We run live-fire training for short-range air-defence crews and shoot at, or near, towed and flown targets every week. We want a reusable fixed-wing target drone that our own field teams can launch, recover and fly again.

1. Volume: 150 aircraft a year.
2. Cost: at most €9,000 factory cost per aircraft, ready to fly but without the radar reflector. Tooling at most €60,000 in all.
3. Performance: 50 m/s in level flight, one hour in the air, and turns at 6 g with a strength factor of 1.5.
4. Mass: at most 45 kg at launch.
5. Transport: the largest piece must fit a rack bay 2.8 m long, 1.2 m wide and 0.7 m high. Two people make it ready with hand tools.
6. Launch: from our existing catapult. Its carriage has two open forks for 14 mm round ends, bearing 120 mm each side of the centre line. It accelerates at 10 g and lets go at 25 m/s.
7. Landing: there is no runway. It comes down on rough grass or sand in winds up to 7 m/s, must not be dragged along afterwards, and must fly again. Parts that wear in landing must be replaceable.
8. Payload: our spherical X-band radar reflector, 160 mm in diameter and 1.5 kg. From ahead and from up to 30 degrees below, the aircraft should cost it no more than 3 dB.
9. Safety: if control or control power is lost, propulsion stops and the aircraft comes down by itself.
10. Environment: -10 to 55 °C, rain on the ground, damp storage.

---

## What the catapult, the turns and the ground ask

I size at 40 kg.

| Case | Load |
|---|---|
| Launch, 10 g | 40 × 98 = 3.9 kN, 2 kN at each fork |
| Canopy opening, 10 g | 4 kN, first aft, then upward |
| 6 g turn | 1,177 N a side; about nine tenths, 1,060 N, on each wing panel |
| Landing, 5 m/s stopped in 42 mm | 5² / (2 × 0.042) = 298 m/s², or 30 g |

The catapult's 25 m/s sets the wing. With 1.13 m² and a lift coefficient of 1.4 the stall is at 20 m/s. A 0.7 m² wing would stall at 26 m/s, above the catapult's speed. Span is 2.5 m.

## Petrol in front, canopy over the wing

Drag at 50 m/s is about 80 N (coefficient 0.045), so 4 kW in the air and 5.6 kW at the shaft.

| Choice | Taken | Alternative and why it loses |
|---|---|---|
| Energy | Petrol: 5.6 kW × 0.55 kg/kWh = 3.1 kg for the hour | Batteries: 5.6 kWh at 0.2 kWh/kg is 28 kg of the 45 |
| Propeller | In the nose | Behind: clears the reflector's view, but turns near the canopy's lines, and the 4.8 kg of engine and propeller no longer balance the tail |
| Landing | Parachute, 0.5 kJ at 5 m/s | Sliding in at 20 m/s: 8 kJ and a clear strip |
| Wing | Two panels on a joiner | One piece: fixed, it is 2.5 m across a 1.2 m bay; loose, its 578 mm chord cuts through the parachute's bay |
| Shell | Thermoformed sheet | Hand-laid laminate: lighter, but two large halves are 300 lay-ups a year, and the €9,000 is better spent on engine and parachute |

A bought 150 cc flat twin gives 10 kW at 7,500 rpm, or 12.7 N·m, straight to the propeller. Its 457 mm pitch gives 125 × 0.457 = 57 m/s without slip. The silencers sit on top, clear of the ground. At about 300 °C they end only 10 mm ahead of the nose shell, which could soften or catch fire, so a 1 mm steel shield stands half way between, held by the engine's four standoffs.

## Wings that come off with one screw

A 40 × 36 mm carbon tube, 1 m long, joins the panels. The turn with its factor is the worst case: 1,060 × 1.5 N at 500 mm is 795 N·m, and on a 2,161 mm³ section that is 368 MPa. Two 10 mm pins in each root set the incidence. One M6 screw, 476 mm out, holds each panel near the tube's end, where bending is small. The plug in the root connects itself as the wing slides on.

The tailplane stays on, since 1,040 mm passes the bay.

## One pin for the catapult, one beam for the ground

A 13.9 mm hardened pin crosses the belly in an aluminium block 120 mm wide. Each fork has a 60 mm lever: 2,000 × 60 / 264 = 455 MPa at the block's face, and an estimated 550 just inside it, against roughly 1,000 MPa yield. The shell's holes are 16.5 mm, which leaves 1.3 mm round a pin that bends 0.9 mm there. The block is bolted to the front main frame, and two keels and an ash beam carry its push to the belly.

The skid's step lands first. The beam behind it takes 6 kN between two frames: 343 N·m on about 44 × 34 mm is 41 MPa. The skid is bonded on separately, so it can be peeled off and renewed.

## Open the canopy, then let it go

The lid is hinged aft and latched in front, so the airflow throws it open once a sprung pilot chute lifts it. The riser's ring lies in shallow vees in two plates, held down by a hook between them. Its 8 mm pivot in double shear sees 4,000 / (2 × 50) = 40 MPa. With the hook shut, the servo's arm lies 10 degrees past dead centre against a dowel, so the canopy's pull cannot open it and the servo needs no current.

After touchdown the hook must open under load. I estimate 2.1 N·m at the servo for a canopy dragging at 8 m/s. Its supply is on only when the autopilot says that the descent is over and an impact switch has closed. If the autopilot is dead, a barometer on the recovery board speaks for it; without that the canopy would stay attached and could drag the aircraft. It waits for a fall of 10 m or more, and then for a change of less than 3 m in 2 s, in which the canopy would sink 5 × 2 = 10 m. It has a circuit of its own, so that a faulty controller alone cannot open the hook in the air.

## Ten servos of one kind

Each stalls at 3.2 N·m and holds a third of that continuously. Hinge moments are at 55 m/s (1,853 Pa), with a coefficient of 0.01 per degree.

| Axis | Needs, N·m | Has at the worst end of travel, N·m |
|---|---|---|
| Aileron, 20° | 1.8 | 4.8 |
| Flap, 30° | 2.6 | 5.0 |
| Elevator, 20° | 1.2 | 3.4 |
| Rudder, 25° | 1.1 | 3.4 |
| Throttle | under 1 | 2.9 |
| Lid latch, 50 N spring | 50 × 0.3 × 0.028 = 0.4 | 3.2 |

Full aileron and full elevator are above the continuous rating and full rudder is about at it, so they are for moments only. Full flap is not: at 30° its linkage gives 8.7 N·m at stall. The surfaces turn on 3 mm rods. The middle bracket locates each one, and the outer slots leave 1.5 mm: an aileron skin grows 1.1 mm from there between 20 and 55 °C. At 68 °C the play is gone, and a red skin in full sun can pass that, so the outer slots must be widened.

## Materials and processes at 150 a year

| Pieces | Material | Process | What it asks of the shape |
|---|---|---|---|
| Shells, hatches, lid | PC-ABS, 3.6 and 3.2 mm | Thermoforming, router trim | Split at the seam, 3° draft; upper half in two lengths for the router |
| Skid | PC, 4.5 mm | Thermoforming | Open form |
| Frames, floors, ribs, rails | Plywood, mostly 6 to 12 mm | Laser; firewall, root doublers and wing fairings routed | Tenons that locate each other |
| Wing and tail skins | ABS, 1.8 and 1.1 mm | Thermoforming | Split at the leading edge |
| Control surface skins | ABS, 1 mm | Laser, hot bend | One fold round the nose |
| Cores | Foam | Routing; small ones sawn | Cutter radii in the slots |
| Tail fairings, rudder ends | ASA | Printing | A flat face or plug to stand on |
| Brackets, horns, servo mounts | Aluminium 6061-T6 | Laser, drilling | Flat plate |
| Launch pin, release hook | 42CrMo4 | Ground bar; laser-cut plate | Hardened |
| Heat shield | Stainless steel 304, 1 mm | Laser, bending | Flat, with a crank at each ear |
| Tank | HDPE | Rotational moulding | 30 mm corners |

Flat parts need no tools, which leaves the tooling money for the forming moulds and the tank's. Engine, propeller, servos, carbon tubes, parachute and most electronics are bought; the power and recovery boards are made to order.

## Petrol at 10 g, and separate supplies

At launch the petrol in the 0.4 m of hose from the main tank's neck to the header tank pulls back with 0.4 × 740 × 98 = 0.3 bar. The header tank, 60 ml with a non-return valve, sits just behind the firewall and feeds the engine meanwhile. A tray under it drains overboard.

Two 5 Ah packs give 74 Wh for a 35 W load, about two hours. Ignition and recovery have packs of their own. The recovery board watches the autopilot; if its signal stops, it cuts the ignition and opens the lid. Leads run beside the parachute bay, behind a liner.

## Building it, and getting back in

1. Tenon and bond frames and floors from the nose aft, with the release inside; add the seam rails, then the lower shell.
2. Mount engine, with its heat shield, and header tank, then close the decks.
3. Slide on tailplane and fin.
4. Fit tank, batteries, reflector and electronics through the hatches.
5. Fit wings, parachute, lid, hatches and propeller.

The front opening is 164 mm wide because the 160 mm tank must come out. The release servo lifts out through the parachute lid's opening.

## Against the brief

| Need | Verdict |
|---|---|
| Volume | The processes suit 150 a year |
| Cost, tooling | Not costed; formed sheet, flat parts and bought units serve it, but both sums have to be worked out before release |
| 50 m/s, one hour | To be tested; 5 L is 3.7 kg against 3.1 kg needed without the reflector's pod |
| 6 g × 1.5 | To be proof loaded; the joiner sees 245 × 1.5 = 368 MPa. The turn itself is missed at 50 m/s: 45 kg asks a lift coefficient of 6 × 441 / (1,531 × 1.13) = 1.53, not 1.4. The wing must grow to 1.24 m², or flap in the turn be shown to give it |
| 45 kg | Missed with the changes below: I estimate 38 kg dry, so 42 kg fuelled, and loads 5% above those here; doubling the 2.9 kg canopy and 0.5 kg in a wing tip make it 45.4 kg, before the pod, a larger wing, deeper foam and sealer. More than 1 kg must be saved, and the aircraft weighed; at 45 kg the loads are 12.5% up |
| Rack bay | Met as drawn: 2,450 × 1,040 × 593 mm, wings off, propeller level; a longer parachute bay may add at most 350 mm; readying by two people to be tested |
| Catapult | Fork fit met: 13.9 mm ends for 14 mm forks, reaching 165 mm out against 120; launch and climb-out to be tested |
| Landing, 7 m/s wind | Missed at the 6.7 m/s below; to be tested with a larger canopy |
| Reflector | Carried, but its view is missed: engine and packs hide an estimated 72% from dead ahead (-11 dB); only near 30° below is the loss about 3 dB. It must move to a plastic pod on the left wing's leading edge, outside the propeller's disc and away from the airspeed probe. At 0.43 m out it needs 1.5 × 0.43 / 1.2 = 0.5 kg in the right tip, or the aircraft hangs askew and lands on a wing; drag and balance have to be worked out |
| Loss of control | To be tested; the autopilot must also stop its signal when the radio link or the servos' supply is lost, which is not in the model yet |
| -10 to 55 °C, rain | To be tested; bays drain, but only the outer plywood is painted. Damp storage asks for a sealer on frames and floors too, which must be added |

Weak spots, the first three of which must change:

- 5 m/s under 18 m² needs a drag coefficient of 1.4. At 0.8, usual for a plain canopy, it is 6.7 m/s, or 54 g. For 45 kg the canopy must grow to 18 × (6.7 / 5)² × 45 / 40 = 36 m², which doubles its bay and shifts the balance, and the hook needs a servo twice as strong: 2.1 × 36 / 18 = 4.2 N·m would stall this one.
- The crush foam takes only about a tenth of the landing's energy, so hard ground exceeds the 30 g case. Grass can be frozen or baked hard, so the foam must be deeper; how deep has to be worked out.
- If the autopilot is dead, the canopy can still drag the aircraft for the 2 s that the barometer needs, 2 × 7 = 14 m in the strongest wind. That misses the brief: the board needs a quicker sign of the ground, and the working autopilot's own delay has to be worked out. This release has to be tested.
- The heat shield has only 4.5 mm of air on each side. That it keeps the shell from softening or catching fire must be proven by measuring the shell at full power, standing still, and adding what the air lacks to 55 °C.

## Hot nose, fast landing, hidden reflector

The larger canopy with its bay and servo, the saving of weight, the reflector's pod and the other changes above are not in the model that follows. All of these but the pod hold up its release for flight, and so do the tests of shield and barometer; the pod holds up only its use as a radar target.

design.py (build123d, millimetres) builds the pieces and their assembly, and ends with product, the parts list, where each made piece names the folder of its shop programs. Its other words: bodies: what moves as one, the first standing still; joins: how the copies of a body hold; joints: a tree, each at 0 in the pose drawn; stops: copies that meet at the end of a range; loops: pins that close a linkage; cables: drawn only; order: each copy with the way it comes from, and how far; show: about six seconds of the product at work; stands: false if it is held, hung or bolted down; bends: pressed aside as the other moves; yearly: how many are made in a year; spec: the ratings, loads, sizes and flows of such a product; drives: what moves each axis; balances: it walks, flies, swims or balances. Part 1 of 5:

FILE: design.py
"""Fixed-wing aerial target: flat-twin two-stroke, catapult launch, parachute recovery.

Aircraft axes: X is the station, aft from the tip of the propeller nut; Y points along the right wing; Z is up from the fuselage seam.
"""
import functools
import math
from dataclasses import dataclass

from build123d import *


AIRCRAFT = Pos(0, 0, 138.2) * Rot(0, 0, -90)  # level on its skid, nose toward +y
GLUE, SEAM, PAINT, MORTISE_PLAY = 0.1, 0.15, 0.05, 0.5  # bond line; that between trimmed edges; paint film; a mortise over its tenon
PLY, THICK_PLY, FIREWALL_PLY = 6, 9, 12
PLATE, MOUNT_PLATE = 6, 10  # horns, hinge brackets, servo plates and the release; the screwed mounts of the two recovery servos
UP, DOWN = (Align.CENTER, Align.CENTER, Align.MIN), (Align.CENTER, Align.CENTER, Align.MAX)

# Fuselage, inside the shell: station, half width, height over the seam, depth under it
HULL = [(218, 56, 71, 44), (228, 66, 84, 55), (242, 75, 95, 65), (265, 82, 104, 73), (410, 98, 122, 87), (570, 111, 138, 98),
        (765, 120, 146, 112), (900, 120, 146, 121), (1060, 120, 146, 125), (1225, 120, 146, 121), (1365, 120, 146, 115),
        (1460, 118, 146, 111), (1590, 113, 137, 106), (1720, 107, 131, 99), (1880, 99, 125, 87), (2040, 90, 117, 74),
        (2200, 81, 107, 62), (2270, 78, 103, 58)]
NOSE, DOME = 228, 84  # the nose's lip; length of the tail dome
FULLNESS, RIM_TURN = 2.3, 8  # the halves are superellipses, cut short at the seam for 3 degrees of draft
SKIRT = 14
WALL, COVER = 3.6, 3.2
DECK_JOINT = 1420  # the upper half is two decks, each short enough for the router's table
HATCH_EDGE, HATCH_SCREW_Z, ANCHOR_FLANGE = 80, 89, 14
GASKET, HATCH_GAP, HATCH_SPACER = (8, 3), 2.2, (8, 2)  # the spacers stop the screws when the foam is squeezed 27%
FRONT_HATCH, FRONT_OPENING = (315, 858), [(332, 52), (560, 82), (840, 82)]  # stations and half widths; the tank comes out here
REAR_HATCH, REAR_OPENING = (1461, 1728), [(1476, 72), (1712, 72)]
HATCH_SEAT = WALL + HATCH_GAP + COVER + 0.18  # under the screws' heads, with paint and the formed wall's scatter
HATCH_SCREWS = {"Front hatch": range(334, 835, 100), "Rear hatch": range(1495, 1696, 100)}
LID, LID_HALF_WIDTH, LID_OPENING = (900, 1408), 90, [(950, 79), (1398, 79)]  # the mouth is wider and longer than the bay
HUMP, HUMP_HALF_WIDTH = [(890, 0), (930, 0), (1060, 30), (1215, 32), (1355, 0), (1420, 0)], 74  # station, rise
LID_HINGE, LID_HINGE_RISE, LID_HINGE_SCREWS, LID_SWING = 1414, 8, (-46, -30, 21, 37), 175.4  # by hand it folds back on to the rear hatch
LID_FORK = 30  # the hinge's fork slopes up aft; in flight it slips off its pin at about 120 degrees and the lid goes with the pilot chute
SKID, SKID_HALF_WIDTH, SKID_WALL = (560, 878), 68, 4.5
SKID_DROP, SKID_DROP_HALF_WIDTH = [(550, 0), (590, 0), (878, 10), (900, 11)], 58  # station, drop: its step is the lowest place of the belly
CRUSH_WEDGE, CRUSH_WEDGE_HALF_WIDTH = (680, 876), 36
SEAM_TAPE, SEAM_TAPE_FROM = (8, 0.5), 1365
WING_TAPE_X, WING_TAPE_Y, NOSE_TAPE, NOSE_TAPE_TURN = 1232, (14, 1000), (350, 620), 161  # under each wing; on the left of the nose
STRIP = (25, 0.5)  # cured glass-epoxy inside the seam and the joint of the decks, lapping 12 on each shell
BAY_VENT = (1325, 90, 8)  # on the left: station, height and diameter
CROWN = max(row[2] for row in HULL)
CORNER = 20  # of openings
DRAIN, DRAINS = 4, [(550, 90), (925, 73), (925, 107), (1075, 90), (1120, 90), (1440, 90)]  # station and turn, under each bay that opens

# Structure: station of the front face and thickness
FIREWALL = 262
NOSE_FRAME, FRONT_MAIN, REAR_MAIN = (668, PLY), (936, THICK_PLY), (1090, THICK_PLY + PLY)
BAY_FRAME, AFT_FRAME, BOOM_FRAME = (DECK_JOINT - THICK_PLY / 2, THICK_PLY), (1735, PLY), (1930, PLY)
TAIL_FRAME, FIN_FRAME = (2085, PLY), (2236, PLY)
HALVED_FRAMES, RAIL_NOTCH = (BOOM_FRAME, TAIL_FRAME, FIN_FRAME), 4  # notches in the rails set their stations
RAIL_WIDTH, TENON, SHORT_TENON, GROMMET, LEAD_GROMMET = 16, 30, 18, 10, 24  # a plug cap passes the larger grommet's hole
RAIL_X = (FIREWALL + FIREWALL_PLY, sum(FIN_FRAME) + 20)
RAIL_STATIONS = [RAIL_X[0] + (RAIL_X[1] - RAIL_X[0]) * k / 64 for k in range(65)]
FRONT_FLOOR_Z, TANK_FLOOR_Z, REAR_FLOOR_Z, FIN_STEP_Z = -46, -84, -20, (14, 76)  # undersides
LOOM_Y, LOOM_Z, LOOM_SLOT = 92, 30, (14, 40)
LINER_HALF_WIDTH, LINER_Z, LINER_RADIUS, LINER_WALL = 78, (-70, 112), 40, 1.5
RAMP_FOOT, RAMP_LEAN = 1322, 18  # the bay's rear wall leans back to the mouth, so a pull aft slides the bag out
DOUBLER_X, DOUBLER_TOP, DOUBLER_INSET, DOUBLER_PLY = (825, 1240), 64, 23, 22
DOUBLER_KEY_Z, DOUBLER_KEY = 34, 8  # a tenon of the front main frame sets each doubler's station
SHELF_Z, SHELF_TENON_Y, SHELF_WINDOW = 68, 80, (58, 140)
BEARER_Y, BEARER_HEIGHT = 53, 36
SKID_BEAM_WIDTH, STRAP_GROOVE = 44, (22, 2)
FAIRING_PLY = 15


@dataclass(frozen=True)
class Panel:
    """The fixed part of a flying surface. Its own axes: x the station, y out from the root, z from the chord plane."""
    span: float
    nose: tuple  # leading edge at root and tip
    hinge: tuple  # hinge line at root and tip
    flap: float  # chord behind the hinge
    radius: float  # half the thickness at the hinge
    camber: float  # height of the hinge over the chord plane
    skin: float
    side: int  # the face that carries the servos
    servo: tuple  # servo output: behind the hinge, and out toward that face
    horn: tuple  # ball on the horn, likewise

    @property
    def sweep(self):
        return math.atan2(self.hinge[1] - self.hinge[0], self.span)

    def plan(self, along, behind):
        """x and y of a place measured along the hinge line and square behind it."""
        s, c = math.sin(self.sweep), math.cos(self.sweep)
        return self.hinge[0] + along * s + behind * c, along * c - behind * s

    def station(self, y, share):
        """x at a share of the way from leading edge to hinge."""
        root, tip = (n + (h - n) * share for n, h in zip(self.nose, self.hinge))
        return root + (tip - root) * y / self.span


@dataclass(frozen=True)
class Surface:
    """A control surface; all sizes run along its panel's hinge line."""
    panel: Panel
    start: float
    end: float
    horn: float
    rib_ahead: float = 33  # the servo's ribs reach this far ahead of its output

    @property
    def brackets(self):
        inset = PLY + END_PLAY + PLATE / 2
        return max(self.start, 2) + inset, self.horn + PLATE + HINGE_PLAY, self.end - inset


WING = Panel(1124, (780, 1060), (1266, 1266), 92, 12.5, 5, 1.8, -1, (-86, 24), (22, 42))
TAILPLANE = Panel(426, (2046, 2138), (2250, 2250), 85, 8, 0, 1.1, 1, (-94, 15), (10, 32))  # servos on top
FIN = Panel(331, (2036, 2236), (2253, 2361), 85, 8, 0, 1.1, -1, (-94, 15), (10, 32))  # servo on the right
WING_ROOT, DIHEDRAL, TAIL_ROOT, FIN_ROOT = (126, 17), 1.2, (94, 53), 124
FLAP, AILERON = Surface(WING, 2, 546, 252, 50), Surface(WING, 549, WING.span, 719)
ELEVATOR, RUDDER = Surface(TAILPLANE, -14, TAILPLANE.span, 190), Surface(FIN, 16, 342, 175)
DROOP, AILERON_SET = 3, 5
SURFACE_SKIN, HINGE_GAP, HINGE_PLAY, HINGE_ROD, HINGE_HOLE, NOSE_SLOT, SHROUD = 1, 2, 0.5, 3, 3.1, 10, 0.7
END_PLAY = 1.5  # the middle bracket locates a surface; at the outer two its skin is free to grow in the heat
RUDDER_FOOT = -14
ROD_SCREW = 6  # one set screw in the horn holds the hinge rod, which draws out endwise
SPAR_SHARE, SPAR_WIDTH, SPAR_CAP, SPAR_TENON = 0.53, 12, 3, 30
JOINER_X, JOINER_Z, JOINER, JOINER_LENGTH, SLEEVE = 1000, 30.5, (40, 36), 1000, (43, 40.2)  # outside and inside
SLEEVE_RIBS, SLEEVE_END, SLEEVE_RIB_NOSE, CORE_START, JOINER_PLAY = (185, 362), 382, (966, 925), 24, 0.5
OUTER_RIB_PLATE, OUTER_RIB_TENON, OUTER_RIB_WINDOW = 10, 24, (952, 34, 18)  # window: station, length and height
LOCK_Y, LOCK_BUSH, JOINER_PLUG = 476, (10, 6.4, 12), 24  # an M6 from above pins each wing to the joiner's end, where it hardly bends
JOINER_PLUG_TAP, JOINER_PLUG_DRILL = 20, 23
PITOT_X, PITOT_MAST, PITOT_SINK, PITOT_RISE = 960, 6, 14, 50  # on the right wing, 160 outside the propeller's disc
PITOT_BOOM, PITOT_REACH = 8, 380  # the tip is 0.6 chord ahead of the wing, and reads within 4% from top speed to the stall
ROOT_PINS, ROOT_PIN, ROOT_PLUG, PLUG_FLAT = ((850, 5), (1215, 6)), 10, 18, 8
# Each tail panel sits on a carbon tube through two ribs, and a pin in its root rib takes the twist. An elevator's full 150 N bends the
# tube to 180 MPa, and puts 260 N on the outer rib and 130 N on the pin
TAIL_TUBE, TAIL_TUBE_X, FIN_POST_X, FIN_POST_FOOT, TAIL_RIB = (14, 10), 2116, 2160, 8, (118, 130)
TAIL_PIN, TAIL_PIN_X, FIN_PIN_X = 8, 2218, 2206
TAIL_TUBE_LENGTH, TAIL_PIN_LENGTH = 2 * (TAIL_ROOT[0] + TAIL_RIB[1]), 2 * (TAIL_ROOT[0] + THICK_PLY)
FIN_POST_LENGTH, FIN_PIN_LENGTH = FIN_ROOT + TAIL_RIB[1] - FIN_POST_FOOT, FIN_ROOT + THICK_PLY - FIN_POST_FOOT
DECK_PLAY = 3  # the decks' holes for tubes and pins are this much too large and lie under the fairings
LEAD_GROOVE, LEAD_FLOOR, LEAD_AHEAD = 8, 3.5, 22

# Standard servo: case 40.4 x 20, ear holes at 49.5 x 10, 25-tooth spline; heights are over the underside of its ears
SERVO_CASE, SERVO_EARS, SERVO_HOLES, SERVO_AXIS = (40.4, 20), 54.5, (49.5, 10), 10.1
SERVO_UP, SERVO_DOWN, SERVO_EAR, SERVO_COLLAR, SERVO_TOP, SPLINE = 10, 26.7, 2.5, 11.6, 15.4, 5.9
SERVO_MIDDLE, SERVO_LEAD = SERVO_AXIS - SERVO_CASE[0] / 2, 4 - SERVO_DOWN
SERVO_BAY, SERVO_TANG, SERVO_REACH, SERVO_TENON = (66, 62), 10, 55, 16
ARM, ARM_FACE, ARM_THICK, ARM_WIDTH = 28, 17.5, 3.5, 8
BALL_RISE, BALL_WIDTH, LINK_SHANK, LINK_THREAD = 4.5, 6, 21, 8.5
PUSHROD = 80
THROTTLE_ROD, ROD_END, THROTTLE_SLOPE = 144, 14, 8  # the rod climbs aft, square to both levers, so that its boot clears the engine's bolts
BOOT_HOLE, BOOT_Z, BOOT_NOSE = 18, 73, 12  # a ball link passes the hole
MOUNT_SCREW_PITCH, MOUNT_FOOT, MOUNT_TAP, MOUNT_DRILL = 18, 30, 12, 14  # two M5 in the edge of a servo's mount
MOUNT_SCREW_HOLE, MOUNT_WASHER = 5.5, (15, 1.2)

# Engine, 150 cc flat twin with its exhausts upward
THRUST_Z = 15
PROPELLER, PITCH, HUB, HUB_X, HUB_BOLTS = 660, 457, (52, 30), 25, 34  # six M5 on 34, pilot 10
CLAMP_PLATE, FLANGE = (48, 5), 12
CYLINDER_X, STAGGER, CASE_RADIUS, ENGINE_BACK, ENGINE_PLATE = 170, 4, 38, 214, 6
SILENCER_Y, SILENCER_RISE, SILENCER, SILENCER_X, STUB_X, STUB, STUB_RISE = 68, 66, 44, (108, 218), 205, 22, 183
CARBURETTOR_X, THROTTLE_RISE, LEVER_Y, THROTTLE_SWING = 154, 73, 20, 37.5
MOUNT_PITCH, BUSH, BUSH_NECK, BUSH_FLANGE, STANDOFF, SPIGOT = 80, 18, 13, 5, 16, 9  # four M6 on 80 x 80
SHIELD = 1  # the heat shield's sheet, between the rear bushes and the standoffs
STANDOFF_X = ENGINE_BACK + BUSH_FLANGE + SHIELD
STANDOFF_FOOT, FIREWALL_WASHER, MOUNT_HOLE = (25, 4), (25, 2), 6.6  # 4 kN in a bolt is 9 MPa on the plywood
MOUNT_STACK = ENGINE_PLATE + 2 * BUSH_FLANGE + SHIELD

# Launch, recovery, fuel and payload
LAUNCH_X, LAUNCH_Z, LAUNCH_PIN, LAUNCH_SPAN = 968, -93, 14, 330
LAUNCH_FORK, LAUNCH_PLAY, LAUNCH_HOLE = 120, 0.1, 16.5  # the carriage bears this far from the middle; the pin bends 0.9 in the shell's hole
BLOCK, BLOCK_SCREW_Y, BLOCK_TAP, BLOCK_DRILL = (40, 22, 120), 48, 11.5, 13.5  # along, high and across
KEEL_Y, KEEL_TOP, KEEL_TENON_Z = 29.5, -50, -66
RELEASE_X, RELEASE_Z, RELEASE_PIN, RELEASE_SPACER = 1025, 100, (8, 20), (8, 6)  # it hangs skid first with up to 2 kg of fuel left
HOOK_HUB, HOOK_LEVER, HOOK_TAIL, HOOK_SWING = 9.5, 52, -45, 50
RING_RISE, RING_WIRE, RING_RAMP = 14, 8, 40
CHEEK_Y, CHEEK_Z, CHEEK_TENON, CHEEK_LUGS = 6.6, (-54, 18), 24, (-56, -22)
RELEASE_SERVO_X, RELEASE_STOP, RELEASE_STOP_REACH = 1048, (8, 28), 23  # a dowel stops the servo's arm
IMPACT_SWITCH, IMPACT_SWITCH_AT = (26, 16, 14), (1650, -80)  # on the rear floor, away from the riser's snatch
LATCH_X, LATCH_GAP, LATCH_SET = 885, 0.6, 2  # the arm is set this far over the lid with a feeler; slots give its mount 2 each way
LATCH_Z = CROWN + WALL + 2 * GLUE + COVER + LATCH_GAP - (ARM_FACE - ARM_THICK)
TANK, TANK_X, TANK_RADIUS, TANK_WALL, TANK_NECK, TANK_BORE, TANK_PAD = (245, 160, 150), 805, 30, 3, (44, 12), 24, 6  # 5 litres
TANK_Z = TANK_FLOOR_Z + PLY + TANK_PAD
BUFFER, BUFFER_Z, WAIST_STRAP_Y = (100, 40, 8), -20, 68  # a strap draws the tank back on to this buffer
HEADER, HEADER_AT, HEADER_BARBS = (60, 36, 36), (342, -49, 41.5), {"inlet": (-6, 17), "outlet": (0, 27)}
DRIP_TRAY, DRIP_X, DRIP_WALL, DRIP_DRAFT, DRIP_CORNER = (108, 38, 10), 363, 1.5, 5, 6  # its floor and depth, inside
DRIP_DRAIN_X, DRIP_DRAIN_THREAD, ELBOW = 400, 8, (12, 12, 18)  # the elbow's body, drop and reach
BAFFLE, BAFFLE_HOSES = 10, {"feed": (-29, 102), "fill": (48, 96)}
LENS, LENS_X, LENS_HOLE, CUSHION = 160, 580, 151, (174, 155, 10)  # it hangs through the floor, to see past the engine from below
LENS_Z = FRONT_FLOOR_Z + PLY + CUSHION[2] + math.sqrt(LENS ** 2 - CUSHION[1] ** 2) / 2
CANOPY, CANOPY_X, PILOT_CHUTE, PILOT_CHUTE_X = (212, 150, 185), 1109.5, (96, 32, 65), 1202  # the pack's foot and its front
STRAP, TANK_STRAPS, PACK_STRAPS, LENS_STRAP_RADIUS = (20, 1.5), (-70, 70), (-40, 40), 88

# Electrics
PACK, SMALL_PACK, PACK_X, PACK_Y, SMALL_PACK_Y = (138, 46, 25), (100, 18, 34), 419, 27, 65
IGNITION, IGNITION_AT, CUT_OFF, CUT_OFF_AT = (44, 70, 24), (316, -18), (34, 16, 10), (351, -62)
SPEED_OUTPUT, SPEED_LEAD_Z = (330, -20), (20, 13)  # on the ignition unit; its lead runs over the packs, then lowest in the left slots
FUSE, FUSE_AT, PACK_FUSE_AT = (12, 30, 16), (340, 35), {"pack A": (497, 62), "pack B": (497, -62), "recovery pack": (480, -68)}
TRAY, TRAY_X, DAMPER, DAMPER_PITCH, SPACER, BOARD = (226, 136, 6), 1594, 15, (202, 112), 4, 1.6
TRAY_Z = REAR_FLOOR_Z + PLY + DAMPER
POWER_BOARD, POWER_BOARD_AT, RECOVERY_BOARD, RECOVERY_BOARD_AT = (100, 64), (-40, -33), (78, 46), (54, -42)
BOARD_INSET, BOARD_CORNER = 4.5, 3
AUTOPILOT, AUTOPILOT_AT, RADIO, RADIO_AT, GNSS, GNSS_AT = (82, 44, 16), (-45, 38), (56, 34, 12), (56, 2), (40, 40, 12), (56, 45)
MID_ANTENNA, TAIL_ANTENNA = (1600, 79), (2192, 16)
# Through the shell: station, turn from the right seam, half, thread
SWITCH, VENT = (455, 152, 1, 12), (298, 52, -1, 8)
FILLER, MASTER, RECOVERY_SWITCH = (640, 23, 1, 12), (440, 26, 1, 12), (490, 26, 1, 12)
DRIP_OUTLET = (DRIP_DRAIN_X, 170, 1, 6)  # the drip tray's hose ends flush here, bedded in sealant


# ---------------------------------------------------------------- Lines of the fuselage and the flying surfaces

def frame_at(origin, x=(1, 0, 0), z=(0, 0, 1)):
    return Plane(origin, x_dir=x, z_dir=z).location


def spot(place, *point):
    return (place * Pos(*point)).position


def between(rows, s):
    """A row at station s, on curves that pass through the given rows and never overshoot them."""
    rates = [[(v - u) / (b[0] - a[0]) for u, v in zip(a[1:], b[1:])] for a, b in zip(rows, rows[1:])]
    slopes = [rates[0], *([2 * p * q / (p + q) if p * q > 0 else 0 for p, q in zip(a, b)] for a, b in zip(rates, rates[1:])), rates[-1]]
    k = max(0, min(len(rows) - 2, sum(row[0] <= s for row in rows) - 1))
    h = rows[k + 1][0] - rows[k][0]
    t = (s - rows[k][0]) / h
    return [(1 + 2 * t) * (1 - t) ** 2 * a + t * (1 - t) ** 2 * h * p + t * t * (3 - 2 * t) * b + t * t * (t - 1) * h * q
            for a, b, p, q in zip(rows[k][1:], rows[k + 1][1:], slopes[k], slopes[k + 1])]


@functools.cache
def hull_row(s):
    return between(HULL, s)


def oval(turn):
    c, s = math.cos(math.radians(turn)), math.sin(math.radians(turn))
    r = (abs(c) ** FULLNESS + abs(s) ** FULLNESS) ** (-1 / FULLNESS)
    return r * c, r * s


def hull_inside(s, turn, half):
    """A point inside the upper (1) or lower (-1) half; turn runs from 0 at the right seam to 180 at the left, each 1 past it."""
    wide, high, deep = hull_row(s)
    (y, z), (rim_y, rim_z) = oval(90 + (turn - 90) * (1 - RIM_TURN / 90)), oval(RIM_TURN)
    return Vector(s, wide * y / rim_y, half * (((high if half > 0 else deep) + 1) * (z - rim_z) / (1 - rim_z) - 1))


def hull_normal(s, turn, half):
    along = hull_inside(s + 0.1, turn, half) - hull_inside(s - 0.1, turn, half)
    around = hull_inside(s, turn + 0.1, half) - hull_inside(s, turn - 0.1, half)
    return (along.cross(around) * -half).normalized()


def hull_point(s, turn, half, off):
    """The same point on a surface that lies off further out, at the same station."""
    n = hull_normal(s, turn, half)
    return hull_inside(s, turn, half) + Vector(0, n.Y, n.Z) * (off / (1 - n.X ** 2))


def hull_turn(s, z):
    low, high = 0, 90
    while high - low > 0.001:
        middle = (low + high) / 2
        low, high = (middle, high) if hull_inside(s, middle, 1 if z > 0 else -1).Z / z < 1 else (low, middle)
    return low


def hull_width(s, z):
    return hull_point(s, hull_turn(s, z), 1 if z > 0 else -1, -GLUE).Y


def seam_width(s):
    """y of the bond line at the seam."""
    return min(hull_point(s, 0.4, half, -GLUE).Y for half in (1, -1))


def hull_depth(s, y):
    """z of the bond line in the belly."""
    low, high = 0, 90
    while high - low > 0.001:
        middle = (low + high) / 2
        low, high = (middle, high) if hull_point(s, middle, -1, -GLUE).Y > y else (low, middle)
    return hull_point(s, low, -1, -GLUE).Z


def on_hull(s, turn, half):
    """A place on the inside of the shell, z outward and x aft."""
    n = hull_normal(s, turn, half)
    return frame_at(hull_inside(s, turn, half), Vector(1, 0, 0) - n * n.X, n)


def sag(s, turn, half, radius):
    """How far a flat face of that radius stands off the hollow side of the shell."""
    a, b = (hull_inside(s, turn + k, half) for k in (-3, 3))
    bend = (hull_normal(s, turn + 3, half) - hull_normal(s, turn - 3, half)).length / (b - a).length
    return bend * radius ** 2 / 2


def curve(points, **words):
    return Edge.make_spline([Vector(p) for p in points], parameters=list(range(len(points))), **words)


def arch(points, half):
    """A section of a former: a curve on a drafted skirt."""
    first, last = points[0], points[-1]
    feet = [Vector(p.X, p.Y + math.copysign(SKIRT / 12, p.Y), first.Z - half * SKIRT) for p in (last, first)]
    return Wire([curve(points), *Wire.make_polygon([last, *feet, first], close=False).edges()])


@functools.cache
def hull(half, off):
    """One half of the fuselage as a solid, off outside the shell's inner face."""
    end, stations = HULL[-1][0], [HULL[0][0]]
    while end - stations[-1] > 24:
        stations.append(stations[-1] + min(50, 5 + 0.25 * (stations[-1] - HULL[0][0]), 12 + 0.2 * (end - stations[-1])))
    rings = [[hull_point(s, turn, half, off) for turn in range(0, 181, 10)] for s in (*stations, end)]
    for angle in range(11, 85, 9):
        size, x = math.cos(math.radians(angle)), end + (DOME + off) * math.sin(math.radians(angle))
        rings.append([Vector(x, p.Y * size, (p.Z + half) * size - half) for p in rings[len(stations)]])
    return Solid.make_loft([arch(ring, half) for ring in rings])


def hull_outline(stations, off):
    """The cross-section that fits at all these stations; x is the aircraft's Y, y its Z."""
    turns = [0.4 + 179.2 * k / 18 for k in range(19)]
    upper, lower = ([min((Vector(p.Y, p.Z) for p in (hull_point(s, turn, half, off) for s in stations)), key=abs) for turn in turns]
                    for half in (1, -1))
    right, left = (Vector(min(upper[k].X, lower[k].X, key=abs), 0) for k in (0, -1))
    with BuildSketch() as outline:
        with BuildLine():
            add([curve([right, *half[1:-1], left]) for half in (upper, lower)])
        make_face()
    return outline.sketch


def bulge(half, seat, rows, half_width, off):
    """A cover's solid, off outside its inner face, which lies on the shell at its edges and stands off it in the middle."""
    def inside(s, turn):
        (rise,), p = between(rows, s), hull_point(s, turn, half, seat)
        return p + Vector(0, 0, half * rise * max(0, 1 - (p.Y / half_width) ** 2) ** 2)

    def point(s, turn):
        p = inside(s, turn)
        n = (inside(s + 0.1, turn) - p).cross(p - inside(s, turn + 0.1)).normalized() * half
        return p + Vector(0, n.Y, n.Z) * (off / (1 - n.X ** 2))

    return Solid.make_loft([arch([point(s, turn) for turn in range(34, 147, 4)], half) for s in range(rows[0][0], rows[-1][0] + 1, 10)])


@functools.cache
def hump(off):
    """The back over the parachute bay."""
    return bulge(1, WALL + 2 * GLUE, HUMP, HUMP_HALF_WIDTH, off)


@functools.cache
def skid(off):
    return bulge(-1, WALL + GLUE, SKID_DROP, SKID_DROP_HALF_WIDTH, off)


def slab(x, z, half_width=200):
    """All the room between two stations and two heights."""
    return Solid.make_box(x[1] - x[0], 2 * half_width, z[1] - z[0], Plane((x[0], -half_width, z[0])))


def plan_outline(rows):
    """A shape that is symmetric about the centre line, from stations and half widths."""
    with BuildSketch() as plan:
        Polygon(*[(s, -w) for s, w in rows], *rows[::-1], align=None)
        fillet(plan.vertices(), CORNER)
    return plan.sketch


def naca(u):
    return 0.2969 * math.sqrt(u) - 0.126 * u - 0.3516 * u ** 2 + 0.2843 * u ** 3 - 0.1015 * u ** 4


def foil_point(panel, y, run, inset=0):
    """A point of a panel's surface. run goes from -1 under the hinge through 0 at the leading edge to 1 over the hinge."""
    ends = []
    for nose, hinge in zip(panel.nose, panel.hinge):
        chord = hinge + panel.flap - nose
        at_hinge = (hinge - nose) / chord

        def spot(r):
            u = r * r * at_hinge
            mean = panel.camber * u * (1 - u) / (at_hinge * (1 - at_hinge))
            return Vector(nose + u * chord, 0, mean + math.copysign(panel.radius * naca(u) / naca(at_hinge), r))

        tangent = (spot(run + 1e-4) - spot(run - 1e-4)).normalized()
        ends.append(spot(run) + Vector(tangent.Z, 0, -tangent.X) * inset)
    return ends[0] + (ends[1] - ends[0]) * (y / panel.span) + Vector(0, y, 0)


def foil_height(panel, x, y, side):
    """z of the bond line under a skin."""
    nose, hinge = panel.station(y, 0), panel.station(y, 1)
    return foil_point(panel, y, side * math.sqrt((x - nose) / (hinge - nose)), panel.skin + GLUE).Z


FOIL_RUNS = [1.02 * k / 16 for k in range(17)]


def foil_wire(panel, y, inset):
    points = [foil_point(panel, y, run, inset) for run in (*(-r for r in FOIL_RUNS[:0:-1]), *FOIL_RUNS)]
    return Wire([curve(points), Edge.make_line(points[-1], points[0])])


def foil_outline(panel, y, inset):
    """A panel's section as a sketch; x is the station, y the height."""
    return Rot(-90, 0, 0) * Pos(0, -y, 0) * Face(foil_wire(panel, y, inset))


@functools.cache
def panel_body(panel, inset):
    return Solid.make_loft([foil_wire(panel, y, inset) for y in (-40, panel.span + 40)], ruled=True)


def panel_plan(panel, y, share, behind):
    """The plan between two places on the span, from a share of the chord to a line behind (or ahead of) the hinge."""
    rear = [(panel.station(k, 1) + behind / math.cos(panel.sweep), k) for k in y]
    with BuildSketch() as plan:
        Polygon((panel.station(y[0], share), y[0]), *rear, (panel.station(y[1], share), y[1]), align=None)
    return plan.sketch


def rear_spar_face(panel):
    """The front of the rear spar, from the hinge."""
    return -(panel.radius + HINGE_GAP + THICK_PLY)


def wing_place(hand):
    return Pos(0, hand * WING_ROOT[0], WING_ROOT[1]) * Rot(hand * DIHEDRAL, 0, 0)


def tail_place(hand):
    return Pos(0, hand * TAIL_ROOT[0], TAIL_ROOT[1])


FIN_PLACE = Pos(0, 0, FIN_ROOT) * Rot(90, 0, 0)
ROOT_FACE = wing_place(1) * Rot(90, 0, 0)  # x the station, y the wing's height, z into the fuselage


def joiner_height(y):
    """The joiner is level, so it sinks through a wing that rises."""
    return JOINER_Z - WING_ROOT[1] - y * math.tan(math.radians(DIHEDRAL))


def ears_at(surface):
    """Where a surface's servo sits along the hinge: the horn's outer face lies in line with the arm's."""
    return surface.horn + PLATE / 2 - ARM_FACE


def lead_exit(surface):
    """x and y where a servo's lead enters its groove."""
    return surface.panel.plan(ears_at(surface) + SERVO_LEAD, surface.panel.servo[0] - LEAD_AHEAD)


def root_holes(play, depth):
    """Middles and diameters of all that crosses the wing root, that far inside the root face."""
    rise = depth * math.tan(math.radians(DIHEDRAL))
    return [((JOINER_X, joiner_height(0) + rise), SLEEVE[0] + play), ((lead_exit(FLAP)[0], rise), ROOT_PLUG + play),
            *[((x, z + rise), ROOT_PIN + play) for x, z in ROOT_PINS]]


def plug_outline(play):
    """The flat clocks the wing's plug and its socket."""
    with BuildSketch() as outline:
        Circle((ROOT_PLUG + play) / 2)
        with Locations((PLUG_FLAT + play / 2, 0)):
            Rectangle(ROOT_PLUG, ROOT_PLUG, align=(Align.MIN, Align.CENTER), mode=Mode.SUBTRACT)
        fillet(outline.vertices().group_by(Axis.X)[-1], 3 + play / 2)
    return outline.sketch


def root_cuts(play, depth, pin_play=0):
    sleeve, plug_, *pins = root_holes(play, depth)
    with BuildSketch() as cuts:
        for place, d in (sleeve, *[(place, d + pin_play) for place, d in pins]):
            with Locations(place):
                Circle(d / 2)
        with Locations(plug_[0]):
            add(plug_outline(play))
    return cuts.sketch


def tail_holes(surface):
    """Middles and diameters of the tube, the pin and the lead's way in a tail panel's section."""
    tube_x, pin_x = (FIN_POST_X, FIN_PIN_X) if surface is RUDDER else (TAIL_TUBE_X, TAIL_PIN_X)
    return [((tube_x, 0), TAIL_TUBE[0] + 2 * GLUE), ((pin_x, 0), TAIL_PIN + 2 * GLUE),
            ((lead_exit(surface)[0], surface.panel.side * LEAD_FLOOR), LEAD_GROOVE)]


# ---------------------------------------------------------------- Shells and covers

def hatch_screw_spots(hatch):
    return [(s, turn, 1) for s in HATCH_SCREWS[hatch] for turn in (hull_turn(s, HATCH_SCREW_Z), 180 - hull_turn(s, HATCH_SCREW_Z))]


def fitting_hole(fitting):
    return on_hull(*fitting[:3]), fitting[3] + 0.2


def side_holes(x, z, d):
    """A level hole through each side of the fuselage."""
    return [(frame_at((x, hand * hull_width(x, z), z), z=(0, hand, 0)), d) for hand in (1, -1)]


def hatch_holes(hatch):
    return [(on_hull(*spot), 4.5) for spot in hatch_screw_spots(hatch)]


def hinge_holes(offsets):
    return [(Pos(LID_HINGE + x, 0, CROWN), 4.5) for x in offsets]


def front_deck_holes():
    station, height, vent = BAY_VENT
    return [*hatch_holes("Front hatch"), (on_hull(station, 180 - hull_turn(station, height), 1), vent),
            *[fitting_hole(fitting) for fitting in (SWITCH, FILLER, MASTER, RECOVERY_SWITCH, DRIP_OUTLET)],
            *[hole for (x, z), d in root_holes(DECK_PLAY, 0) for hole in side_holes(x, WING_ROOT[1] + z, d)]]


def rear_deck_holes():
    def widened(surface):
        return zip([place for place, _ in tail_holes(surface)], (TAIL_TUBE[0] + DECK_PLAY, TAIL_PIN + DECK_PLAY, LEAD_GROOVE))

    return [*hatch_holes("Rear hatch"), *hinge_holes(LID_HINGE_SCREWS[2:]),
            *[hole for (x, z), d in widened(ELEVATOR) for hole in side_holes(x, TAIL_ROOT[1] + z, d)],
            *[(Pos(x, -z, hull_row(x)[1]), d) for (x, z), d in widened(RUDDER)]]


def belly_holes():
    return [fitting_hole(VENT), *side_holes(LAUNCH_X, LAUNCH_Z, LAUNCH_HOLE), *[(on_hull(s, turn, -1), DRAIN) for s, turn in DRAINS]]


def front_deck_openings():
    with BuildSketch() as openings:
        add([plan_outline(rows) for rows in (FRONT_OPENING, LID_OPENING)])
        with Locations((LATCH_X + SERVO_MIDDLE, 0)):  # the latch servo's top fills this, bedded in silicone that peels off
            RectangleRounded(SERVO_CASE[0] + 4, SERVO_CASE[1] + 4, 3.5)
    return openings.sketch


def shell(outside, inside, limit, holes=(), openings=None):
    with BuildPart() as part:
        add(outside)
        add(limit, mode=Mode.INTERSECT)
        add(inside, mode=Mode.SUBTRACT)
        if openings:
            extrude(Pos(0, 0, HATCH_EDGE) * openings, amount=CROWN, dir=(0, 0, 1), mode=Mode.SUBTRACT)
        if holes:
            add([place * Solid.make_cylinder(d / 2, 40, Plane.XY.offset(-20)) for place, d in holes], mode=Mode.SUBTRACT)
    return part.part


def make_lower_shell():
    return shell(hull(-1, WALL), hull(-1, 0), slab((NOSE, 2400), (-200, -SEAM / 2)), belly_holes())


def make_front_deck():
    return shell(hull(1, WALL), hull(1, 0), slab((NOSE, DECK_JOINT - SEAM / 2), (SEAM / 2, 200)), front_deck_holes(), front_deck_openings())


def make_rear_deck():
    return shell(hull(1, WALL), hull(1, 0), slab((DECK_JOINT + SEAM / 2, 2400), (SEAM / 2, 200)), rear_deck_holes(), plan_outline(REAR_OPENING))


def make_front_hatch():
    return shell(hull(1, WALL + HATCH_GAP + COVER), hull(1, WALL + HATCH_GAP), slab(FRONT_HATCH, (HATCH_EDGE, 200)), hatch_holes("Front hatch"))


def make_rear_hatch():
    return shell(hull(1, WALL + HATCH_GAP + COVER), hull(1, WALL + HATCH_GAP), slab(REAR_HATCH, (HATCH_EDGE, 200)), hatch_holes("Rear hatch"))


def gasket(rows):
    """Foam tape round an opening, at its free thickness."""
    width, thickness = GASKET
    ends = [-width, *[0] * (len(rows) - 2), width]
    outline = plan_outline([(s + grow, half + 0.6 * width) for (s, half), grow in zip(rows, ends)])  # its sides lie on a slope
    limit = Solid.extrude(Pos(0, 0, HATCH_EDGE) * outline.face(), (0, 0, CROWN))
    return shell(hull(1, WALL + thickness), hull(1, WALL + PAINT), limit, openings=plan_outline(rows))


def make_front_gasket():
    return gasket(FRONT_OPENING)


def make_rear_gasket():
    return gasket(REAR_OPENING)


def make_parachute_lid():
    return shell(hump(COVER), hump(0), slab(LID, (0, 200), LID_HALF_WIDTH), hinge_holes(LID_HINGE_SCREWS[:2]))


def make_belly_skid():
    """Its step meets the ground first, 140 ahead of the balance point. It is bonded by its margins, and is peeled off and renewed with its
    wedge after a hard landing"""
    return shell(skid(SKID_WALL), skid(0), slab(SKID, (-200, 0), SKID_HALF_WIDTH))


def make_crush_wedge():
    """Foamed into the skid's hollow; its feather edges are not drawn"""
    return shell(skid(-PAINT), hull(-1, WALL + PAINT), slab(CRUSH_WEDGE, (-200, -90), CRUSH_WEDGE_HALF_WIDTH))


def make_seam_tape():
    """Bridges the seam round the tail, from wing to wing."""
    with BuildPart() as tape:
        with BuildSketch():
            for off, mode in ((SEAM_TAPE[1], Mode.ADD), (0, Mode.SUBTRACT)):
                add(hull(1, WALL + GLUE + off).intersect(Plane.XY), mode=mode)
            with Locations((SEAM_TAPE_FROM, 0)):
                Rectangle(2 * DECK_JOINT, 2 * CROWN, align=(Align.MAX, Align.CENTER), mode=Mode.SUBTRACT)
        extrude(amount=SEAM_TAPE[0] / 2, both=True)
    return tape.part


def make_wing_tape():
    """Runs along the lower skin, just ahead of the rear spar; it lies along z."""
    with BuildPart() as tape:
        Box(*SEAM_TAPE, WING_TAPE_Y[1] - WING_TAPE_Y[0], align=(Align.CENTER, Align.MIN, Align.CENTER))
    return tape.part


def make_nose_tape():
    def section(s):
        seat = on_hull(s, NOSE_TAPE_TURN, 1) * Pos(0, 0, WALL + GLUE)
        return Wire.make_polygon([spot(seat, 0, side * SEAM_TAPE[0] / 2, z) for side, z in ((1, 0), (1, SEAM_TAPE[1]), (-1, SEAM_TAPE[1]), (-1, 0))])

    with BuildPart() as tape:
        add(Solid.make_loft([section(s) for s in range(NOSE_TAPE[0], NOSE_TAPE[1] + 1, 30)]))
    return tape.part


def seam_strip(hand):
    """Bonded on the rail's edge; both halves of the shell lap on it. Beside the root doubler, which takes its place, it is cut down to the rail."""
    def section(s):
        outer = [Vector(s, hand * (hull_width(s, z) if z else seam_width(s)), z) for z in (STRIP[0] * k / 4 for k in range(-2, 3))]
        inner = [p - Vector(0, hand * STRIP[1], 0) for p in outer[::-1]]
        return Wire([edge for face, other in ((outer, inner), (inner, outer))
                     for edge in (Edge.make_three_point_arc(*face[:3]), Edge.make_three_point_arc(*face[2:]), Edge.make_line(face[-1], other[0]))])

    with BuildPart() as strip:
        add(Solid.make_loft([section(s) for s in RAIL_STATIONS]))
        add(slab((DOUBLER_X[0] - 1, DOUBLER_X[1] + 1), (PLY / 2, STRIP[0])), mode=Mode.SUBTRACT)
    return strip.part


def make_right_seam_strip():
    return seam_strip(1)


def make_left_seam_strip():
    return seam_strip(-1)


def make_deck_strip():
    """Carries the tail's weight across the joint of the decks: 3.4 kN in a 30 g landing, 0.9 MPa on each lap."""
    limit = slab((DECK_JOINT - STRIP[0] / 2, DECK_JOINT + STRIP[0] / 2), (STRIP[0] / 2 + GLUE, 200))
    return shell(hull(1, -GLUE), hull(1, -GLUE - STRIP[1]), limit, [(hinge_holes(LID_HINGE_SCREWS)[2][0], ANCHOR_FLANGE + 2)])


# ---------------------------------------------------------------- Frames, rails and floors. A frame's x is the aircraft's Y, its y is Z

def frame_blank(frame):
    """The fuselage's section, notched for the seam rails and let in for the strips."""
    stations, top = (frame[0], sum(frame)), 2 * CROWN if frame is BAY_FRAME else STRIP[0] / 2 + GLUE
    with BuildSketch() as let_in:
        Polygon((-CROWN, -STRIP[0] / 2 - GLUE), (CROWN, -STRIP[0] / 2 - GLUE), (CROWN, top), (-CROWN, top), align=None)
        add(hull_outline(stations, -2 * GLUE - STRIP[1]), mode=Mode.SUBTRACT)
    with BuildSketch() as blank:
        add(hull_outline(stations, -GLUE))
        add(let_in.sketch, mode=Mode.SUBTRACT)
        with GridLocations(2 * (rail_seat(frame) - GLUE + RAIL_WIDTH), 0, 2, 1):
            Rectangle(2 * RAIL_WIDTH, PLY + 2 * GLUE, mode=Mode.SUBTRACT)
    return blank.sketch


def rail_edge(s):
    return min(hull_width(s, z) for z in (PLY / 2, -PLY / 2)) - STRIP[1] - GLUE


def rail_seat(frame):
    return min(rail_edge(s) for s in (frame[0], sum(frame))) - RAIL_WIDTH + RAIL_NOTCH * (frame in HALVED_FRAMES)


def floor_mortises(*heights):
    with BuildSketch() as mortises:
        with Locations(*[(0, z + PLY / 2) for z in heights]):
            Rectangle(TENON + 2 * GLUE, PLY + MORTISE_PLAY)
    return mortises.sketch


def beam_notch():
    with BuildSketch() as notch:
        with Locations((0, TANK_FLOOR_Z)):
            Rectangle(SKID_BEAM_WIDTH + 2 * GLUE, CROWN, align=(Align.CENTER, Align.MAX))
    return notch.sketch


def loom_slots():
    with BuildSketch() as slots:
        with Locations((LOOM_Y, LOOM_Z), (-LOOM_Y, LOOM_Z)):
            SlotOverall(LOOM_SLOT[1], LOOM_SLOT[0], rotation=90)
    return slots.sketch


def wing_box_cuts():
    """What both main frames give way to: the root doublers, the release's cheeks and shelf, the keels and the loom."""
    foot, head = ((ROOT_FACE * Pos(0, z - WING_ROOT[1], DOUBLER_INSET + GLUE)).position for z in (0, DOUBLER_TOP))
    with BuildSketch() as cuts:
        Polygon((foot.Y, 0), (150, 0), (150, DOUBLER_TOP + 1), (head.Y, DOUBLER_TOP + 1), align=None)
        mirror(about=Plane.YZ)
        for y, z, width, height in ((CHEEK_Y, RELEASE_Z, PLATE + MORTISE_PLAY, CHEEK_TENON + 2 * GLUE),
                                    (SHELF_TENON_Y, SHELF_Z + FIREWALL_PLY / 2, SHORT_TENON + 2 * GLUE, FIREWALL_PLY + MORTISE_PLAY),
                                    (KEEL_Y, KEEL_TENON_Z, FIREWALL_PLY + MORTISE_PLAY, SHORT_TENON + 2 * GLUE)):
            with Locations((y, z), (-y, z)):
                Rectangle(width, height)
        add(loom_slots())
    return cuts.sketch


def polar(radius, degrees):
    return radius * math.cos(math.radians(degrees)), radius * math.sin(math.radians(degrees))


def hook_tip(turn):
    """Station and height of the ball on the release hook's lever."""
    return Vector(RELEASE_X, RELEASE_Z) + Vector(polar(HOOK_LEVER, HOOK_TAIL + turn))


# With the hook shut the release servo's arm points straight down, 10 degrees past the line of its pushrod. A pull that would open the hook
# presses the arm on its stop, and the servo needs no current
LINK_LENGTH = PUSHROD + 2 * (LINK_SHANK - LINK_THREAD)
RELEASE_SERVO_Y = PLATE / 2 + RELEASE_SPACER[1] - ARM_FACE
RELEASE_SERVO_Z = hook_tip(0).Y - math.sqrt(LINK_LENGTH ** 2 - (hook_tip(0).X - RELEASE_SERVO_X) ** 2) + ARM
RELEASE_MOUNT_SCREWS = [(RELEASE_SERVO_Y - MOUNT_PLATE / 2, RELEASE_SERVO_Z - SERVO_MIDDLE + side * MOUNT_SCREW_PITCH / 2) for side in (1, -1)]
LATCH_MOUNT_SCREWS = [(side * MOUNT_SCREW_PITCH / 2, LATCH_Z - MOUNT_PLATE / 2) for side in (1, -1)]
MOUNT_SPOTS = [(y * MOUNT_PITCH / 2, THRUST_Z + z * MOUNT_PITCH / 2) for y in (1, -1) for z in (1, -1)]
THROTTLE_Z, THROTTLE_Y = THRUST_Z + THROTTLE_RISE, LEVER_Y + BALL_RISE
THROTTLE_RUN, THROTTLE_LEAN = FIREWALL + FIREWALL_PLY + SERVO_REACH - CARBURETTOR_X, math.radians(THROTTLE_SLOPE)
THROTTLE_SERVO = (CARBURETTOR_X + THROTTLE_RUN, LEVER_Y - ARM_FACE, THROTTLE_Z + THROTTLE_RUN * math.tan(THROTTLE_LEAN) - 2 * ARM / math.cos(THROTTLE_LEAN))
HEADER_SHELF_Z = HEADER_AT[2] - DRIP_WALL - PLY
PLUG_LEAD_HOLE, FUEL_HOLE, SENSOR_HOLE, LATCH_LEAD_HOLE = (52, THRUST_Z), (-6, 76), (0, -27), (48, 104)
GROMMET_SPOTS, PLUG_LEAD_SPOTS = [FUEL_HOLE, SENSOR_HOLE], [PLUG_LEAD_HOLE, (-PLUG_LEAD_HOLE[0], PLUG_LEAD_HOLE[1])]


def firewall_openings():
    with BuildSketch() as openings:
        with Locations(*MOUNT_SPOTS):
            Circle(MOUNT_HOLE / 2)
        with Locations(*GROMMET_SPOTS):
            Circle(GROMMET / 2)
        with Locations(*PLUG_LEAD_SPOTS):
            Circle(LEAD_GROMMET / 2)
        with Locations((HEADER_AT[1], HEADER_SHELF_Z + PLY / 2)):
            SlotCenterToCenter(SHORT_TENON, PLY + 2 * GLUE)
        with Locations((THROTTLE_Y, BOOT_Z)):
            Circle(BOOT_HOLE / 2)
        with Locations((0, FRONT_FLOOR_Z + PLY / 2)):
            SlotCenterToCenter(TENON, PLY + 2 * GLUE)
        with Locations((THROTTLE_SERVO[1] - PLATE / 2, THROTTLE_SERVO[2])):
            SlotCenterToCenter(SERVO_TENON, PLATE + 2 * GLUE, rotation=90)
    return openings.sketch


def make_firewall():
    """Its rim is bevelled to the taper of the nose."""
    with BuildPart() as firewall:
        loft([Pos(0, 0, z) * hull_outline([FIREWALL + z], -2 * GLUE) for z in (0, FIREWALL_PLY)], ruled=True)
        extrude(firewall_openings(), amount=FIREWALL_PLY, dir=(0, 0, 1), mode=Mode.SUBTRACT)
    return firewall.part


def make_nose_frame():
    """Open at the top: the tank slides forward over its sill and out through the front hatch."""
    half = FRONT_OPENING[-1][1]
    with BuildPart() as frame:
        with BuildSketch():
            add(frame_blank(NOSE_FRAME))
            add([floor_mortises(FRONT_FLOOR_Z, TANK_FLOOR_Z), beam_notch(), loom_slots()], mode=Mode.SUBTRACT)
            with Locations((0, FRONT_FLOOR_Z + PLY)):
                RectangleRounded(2 * half, 2 * CROWN, CORNER, align=(Align.CENTER, Align.MIN), mode=Mode.SUBTRACT)
            with Locations((0, LOOM_Z)):
                Rectangle(2 * LOOM_Y, LOOM_SLOT[1], mode=Mode.SUBTRACT)
            with Locations((0, HATCH_SCREW_Z)):
                Rectangle(2 * CROWN, CROWN, align=(Align.CENTER, Align.MIN), mode=Mode.SUBTRACT)
        extrude(amount=PLY)
    return frame.part

def make_bay_baffle():
    """A gate of closed-cell foam in the nose frame, between the tank's bay and the packs. Its bead of sealant peels off to change the tank."""
    half = FRONT_OPENING[-1][1]
    with BuildPart() as baffle:
        with BuildSketch():
            add(hull_outline([NOSE_FRAME[0]], WALL + HATCH_GAP - GLUE))
            with Locations((0, FRONT_FLOOR_Z + PLY)):
                RectangleRounded(2 * (half - GLUE), 2 * CROWN, CORNER, align=(Align.CENTER, Align.MIN), mode=Mode.INTERSECT)
            with Locations(*BAFFLE_HOSES.values()):
                Circle(HOSE_SIZE / 2, mode=Mode.SUBTRACT)
                Rectangle(1, CROWN, align=(Align.CENTER, Align.MIN), mode=Mode.SUBTRACT)
        extrude(amount=BAFFLE, dir=(0, 0, 1))
    return baffle.part


def make_front_main_frame():
    with BuildPart() as frame:
        with BuildSketch():
            add(frame_blank(FRONT_MAIN))
            add([wing_box_cuts(), floor_mortises(TANK_FLOOR_Z), beam_notch()], mode=Mode.SUBTRACT)
            with Locations((0, 34)):
                RectangleRounded(124, 64, 30, mode=Mode.SUBTRACT)
            with Locations(*LATCH_MOUNT_SCREWS):
                SlotCenterToCenter(2 * LATCH_SET, 6.4, rotation=90, mode=Mode.SUBTRACT)
            with Locations((BLOCK_SCREW_Y, LAUNCH_Z), (-BLOCK_SCREW_Y, LAUNCH_Z)):
                Circle(3.3, mode=Mode.SUBTRACT)  # M6 of the launch block
            with Locations(LATCH_LEAD_HOLE, (-LATCH_LEAD_HOLE[0], LATCH_LEAD_HOLE[1])):
                Circle(11, mode=Mode.SUBTRACT)  # ways for the latch servo's lead
            with Locations((WAIST_STRAP_Y + 3.2, BUFFER_Z), (-WAIST_STRAP_Y - 3.2, BUFFER_Z)):
                Rectangle(6.6, STRAP[0] + 2, mode=Mode.SUBTRACT)
            with Locations(*[(hand * (WING_ROOT[0] - DOUBLER_INSET + DOUBLER_KEY / 2 - 1), DOUBLER_KEY_Z) for hand in (1, -1)]):
                Rectangle(DOUBLER_KEY + 2, SHORT_TENON)
        extrude(amount=THICK_PLY)
    return frame.part


def rear_main_layer(thickness):
    """Two layers carry the release, and are the smooth front wall of the parachute bay."""
    with BuildPart() as frame:
        with BuildSketch():
            add(frame_blank(REAR_MAIN))
            add(wing_box_cuts(), mode=Mode.SUBTRACT)
            with Locations(*RELEASE_MOUNT_SCREWS):
                Circle(MOUNT_SCREW_HOLE / 2, mode=Mode.SUBTRACT)
            with Locations((0, CROWN)):
                RectangleRounded(40, 36, 8, mode=Mode.SUBTRACT)  # the riser lies in this notch
            with Locations((0, -88)):
                Circle(13, mode=Mode.SUBTRACT)
        extrude(amount=thickness)
    return frame.part


def make_rear_main_frame():
    return rear_main_layer(THICK_PLY)


def make_frame_doubler():
    return rear_main_layer(PLY)


def main_frame_tenons(*places):
    with BuildSketch() as tenons:
        with Locations(*[(FRONT_MAIN[0], y) for y in places]):
            Rectangle(sum(REAR_MAIN) - FRONT_MAIN[0], SHORT_TENON, align=(Align.MIN, Align.CENTER))
    return tenons.sketch


def keel_outline(y):
    """Between the main frames and down to the belly, that far from the middle."""
    first, last = sum(FRONT_MAIN), REAR_MAIN[0]
    belly = [(s, hull_depth(s, y)) for s in (first + (last - first) * k / 8 for k in range(9))]
    with BuildSketch() as outline:
        with BuildLine():
            add(curve(belly))
            Polyline(belly[-1], (last, KEEL_TOP), (first, KEEL_TOP), belly[0])
        make_face()
    return outline.sketch


def keel(hand):
    """Ties both main frames and the launch block to the belly. Its lower edge is bevelled to lie on the shell over its whole width:
    1.2 MPa on that bond at launch, if the skid beam took nothing. z runs from its inner face to its outer one."""
    with BuildPart() as part:
        loft([Pos(0, 0, z) * keel_outline(KEEL_Y - FIREWALL_PLY / 2 + z) for z in (0, FIREWALL_PLY)], ruled=True)
        extrude(main_frame_tenons(KEEL_TENON_Z), amount=FIREWALL_PLY)
        with BuildSketch():
            with Locations((sum(FRONT_MAIN), LAUNCH_Z)):
                Rectangle(BLOCK[0] + GLUE, BLOCK[1] + 2 * GLUE, align=(Align.MIN, Align.CENTER))
        extrude(amount=FIREWALL_PLY, mode=Mode.SUBTRACT)
        if hand > 0:
            mirror(about=Plane.XY, mode=Mode.REPLACE)
    return part.part


def make_right_keel():
    return keel(1)


def make_left_keel():
    return keel(-1)


def make_skid_beam():
    """Ash, bonded to the belly and under the tank's floor. It takes the blow on the skid's step into the nose frame and the front main frame
    (6 kN bend it to 41 MPa), and the launch block bears on its rear end."""
    with BuildPart() as beam:
        add(slab((NOSE_FRAME[0], sum(FRONT_MAIN)), (-CROWN, TANK_FLOOR_Z), SKID_BEAM_WIDTH / 2))
        add(hull(-1, -2 * GLUE), mode=Mode.INTERSECT)
        with Locations(*[(TANK_X + x, 0, TANK_FLOOR_Z) for x in TANK_STRAPS]):
            Box(STRAP_GROOVE[0], SKID_BEAM_WIDTH, STRAP_GROOVE[1], align=DOWN, mode=Mode.SUBTRACT)
    return beam.part


def make_anchor_shelf():
    """Takes the canopy's pull aft from the release's cheeks into both sides of the deck, so the frames are not bent.
    Its ends are bevelled to the deck's slope: 4 kN is 1.1 MPa on those bonds."""
    first, last = sum(FRONT_MAIN), REAR_MAIN[0]
    with BuildPart() as shelf:
        with BuildSketch(Plane.YZ.offset(first)):
            low, high = (hull_width(first, SHELF_Z + z) for z in (0, FIREWALL_PLY))
            Polygon((-low, 0), (low, 0), (high, FIREWALL_PLY), (-high, FIREWALL_PLY), align=None)
        extrude(amount=last - first)
        extrude(main_frame_tenons(SHELF_TENON_Y, -SHELF_TENON_Y), amount=FIREWALL_PLY)
        with BuildSketch():
            with Locations((last, 0)):
                RectangleRounded(2 * SHELF_WINDOW[0], SHELF_WINDOW[1], 12)
            with Locations(*[(RELEASE_X + x, 0) for x in CHEEK_LUGS]):
                Rectangle(SHORT_TENON + 2 * GLUE, 2 * CHEEK_Y + PLATE + MORTISE_PLAY)
        extrude(amount=FIREWALL_PLY, mode=Mode.SUBTRACT)
    return shelf.part


def make_bay_ramp():
    """Its y runs up the slope from the liner's floor, its z into the bay."""
    c, sink = math.cos(math.radians(RAMP_LEAN)), PLY * math.tan(math.radians(RAMP_LEAN)) + GLUE
    roof = [hull_point(LID_OPENING[1][0], turn, 1, -GLUE) for turn in range(40, 141, 10)]
    with BuildPart() as ramp:
        with BuildSketch():
            with BuildLine():
                top = Spline([(p.Y, (p.Z - LINER_Z[0]) / c) for p in roof])
                Polyline(top @ 1, (roof[-1].Y, 0), (roof[0].Y, 0), top @ 0)
            make_face()
            with Locations((0, sink)):
                RectangleRounded(2 * (LINER_HALF_WIDTH - GLUE), 300, LINER_RADIUS / c, align=(Align.CENTER, Align.MIN), mode=Mode.INTERSECT)
        extrude(amount=PLY, dir=(0, 0, -1))
    return ramp.part


def make_header_shelf():
    front = FIREWALL + FIREWALL_PLY
    with BuildPart() as shelf:
        with BuildSketch():
            with Locations((front, 0)):
                Rectangle(HEADER_AT[0] + HEADER[0] / 2 - front, HEADER[1], align=(Align.MIN, Align.CENTER))
                Rectangle(FIREWALL_PLY, SHORT_TENON, align=(Align.MAX, Align.CENTER))
        extrude(amount=PLY)
    return shelf.part


def drip_tray_body(grow):
    """The tray's hollow, grown by that much; z = 0 is its floor."""
    with BuildPart() as body:
        with BuildSketch(Plane.XY.offset(-grow)):
            RectangleRounded(DRIP_TRAY[0] + 2 * grow, DRIP_TRAY[1] + 2 * grow, DRIP_CORNER + grow)
        extrude(amount=2 * DRIP_TRAY[2] + grow, taper=-DRIP_DRAFT)
        fillet(body.faces().sort_by(Axis.Z)[0].edges(), 3 + grow)
    return body.part


def make_drip_tray():
    """Lies under the header tank and both its hose joints, and drains overboard."""
    with BuildPart() as tray:
        add(drip_tray_body(DRIP_WALL))
        split(bisect_by=Plane.XY.offset(DRIP_TRAY[2]), keep=Keep.BOTTOM)
        add(drip_tray_body(0), mode=Mode.SUBTRACT)
        with Locations((DRIP_DRAIN_X - DRIP_X, 0)):
            Hole((DRIP_DRAIN_THREAD + 0.2) / 2)
    return tray.part


def make_bay_frame():
    """Behind the parachute bay, under the joint of the decks."""
    with BuildPart() as frame:
        with BuildSketch():
            add(frame_blank(BAY_FRAME))
            add([floor_mortises(REAR_FLOOR_Z), loom_slots()], mode=Mode.SUBTRACT)
            with Locations((0, -80)):
                SlotOverall(80, 26, mode=Mode.SUBTRACT)
        extrude(amount=THICK_PLY)
    return frame.part


def make_aft_frame():
    with BuildPart() as frame:
        with BuildSketch():
            add(frame_blank(AFT_FRAME))
            add(floor_mortises(REAR_FLOOR_Z), mode=Mode.SUBTRACT)
            with Locations((0, 50)):
                RectangleRounded(136, 100, 45, mode=Mode.SUBTRACT)
            with Locations((0, -54)):
                SlotOverall(110, 40, mode=Mode.SUBTRACT)
        extrude(amount=PLY)
    return frame.part


def make_boom_frame():
    with BuildPart() as frame:
        with BuildSketch():
            add(frame_blank(BOOM_FRAME))
            with Locations((0, 18)):
                RectangleRounded(128, 146, 56, mode=Mode.SUBTRACT)
        extrude(amount=PLY)
    return frame.part


def tail_bulkhead(frame):
    with BuildPart() as part:
        with BuildSketch():
            add(frame_blank(frame))
            add(floor_mortises(*FIN_STEP_Z), mode=Mode.SUBTRACT)
            with Locations((0, -20)):
                SlotOverall(84, 44, mode=Mode.SUBTRACT)
            with Locations((BEARER_Y, TAIL_ROOT[1]), (-BEARER_Y, TAIL_ROOT[1])):
                Rectangle(PLY + MORTISE_PLAY, SHORT_TENON + 2 * GLUE, mode=Mode.SUBTRACT)
        extrude(amount=PLY)
    return part.part


def make_tail_frame():
    return tail_bulkhead(TAIL_FRAME)


def make_fin_frame():
    return tail_bulkhead(FIN_FRAME)


def make_seam_rail():
    edge = [(s, rail_edge(s)) for s in RAIL_STATIONS]
    with BuildPart() as rail:
        with BuildSketch():
            with BuildLine():
                outer = Spline(edge)
                inner = Spline([(s, y - RAIL_WIDTH) for s, y in edge])
                Line(outer @ 0, inner @ 0)
                Line(outer @ 1, inner @ 1)
            make_face()
            for frame in HALVED_FRAMES:
                with Locations((frame[0] + frame[1] / 2, rail_seat(frame))):
                    Rectangle(frame[1] + MORTISE_PLAY, RAIL_WIDTH, align=(Align.CENTER, Align.MAX), mode=Mode.SUBTRACT)
        extrude(amount=PLY, dir=(0, 0, 1))
    return rail.part


def floor_tenons(front, rear, width=TENON):
    with BuildSketch() as tenons:
        for station, thickness in (front, rear):
            with Locations((station + thickness / 2, 0)):
                Rectangle(thickness, width)
    return tenons.sketch
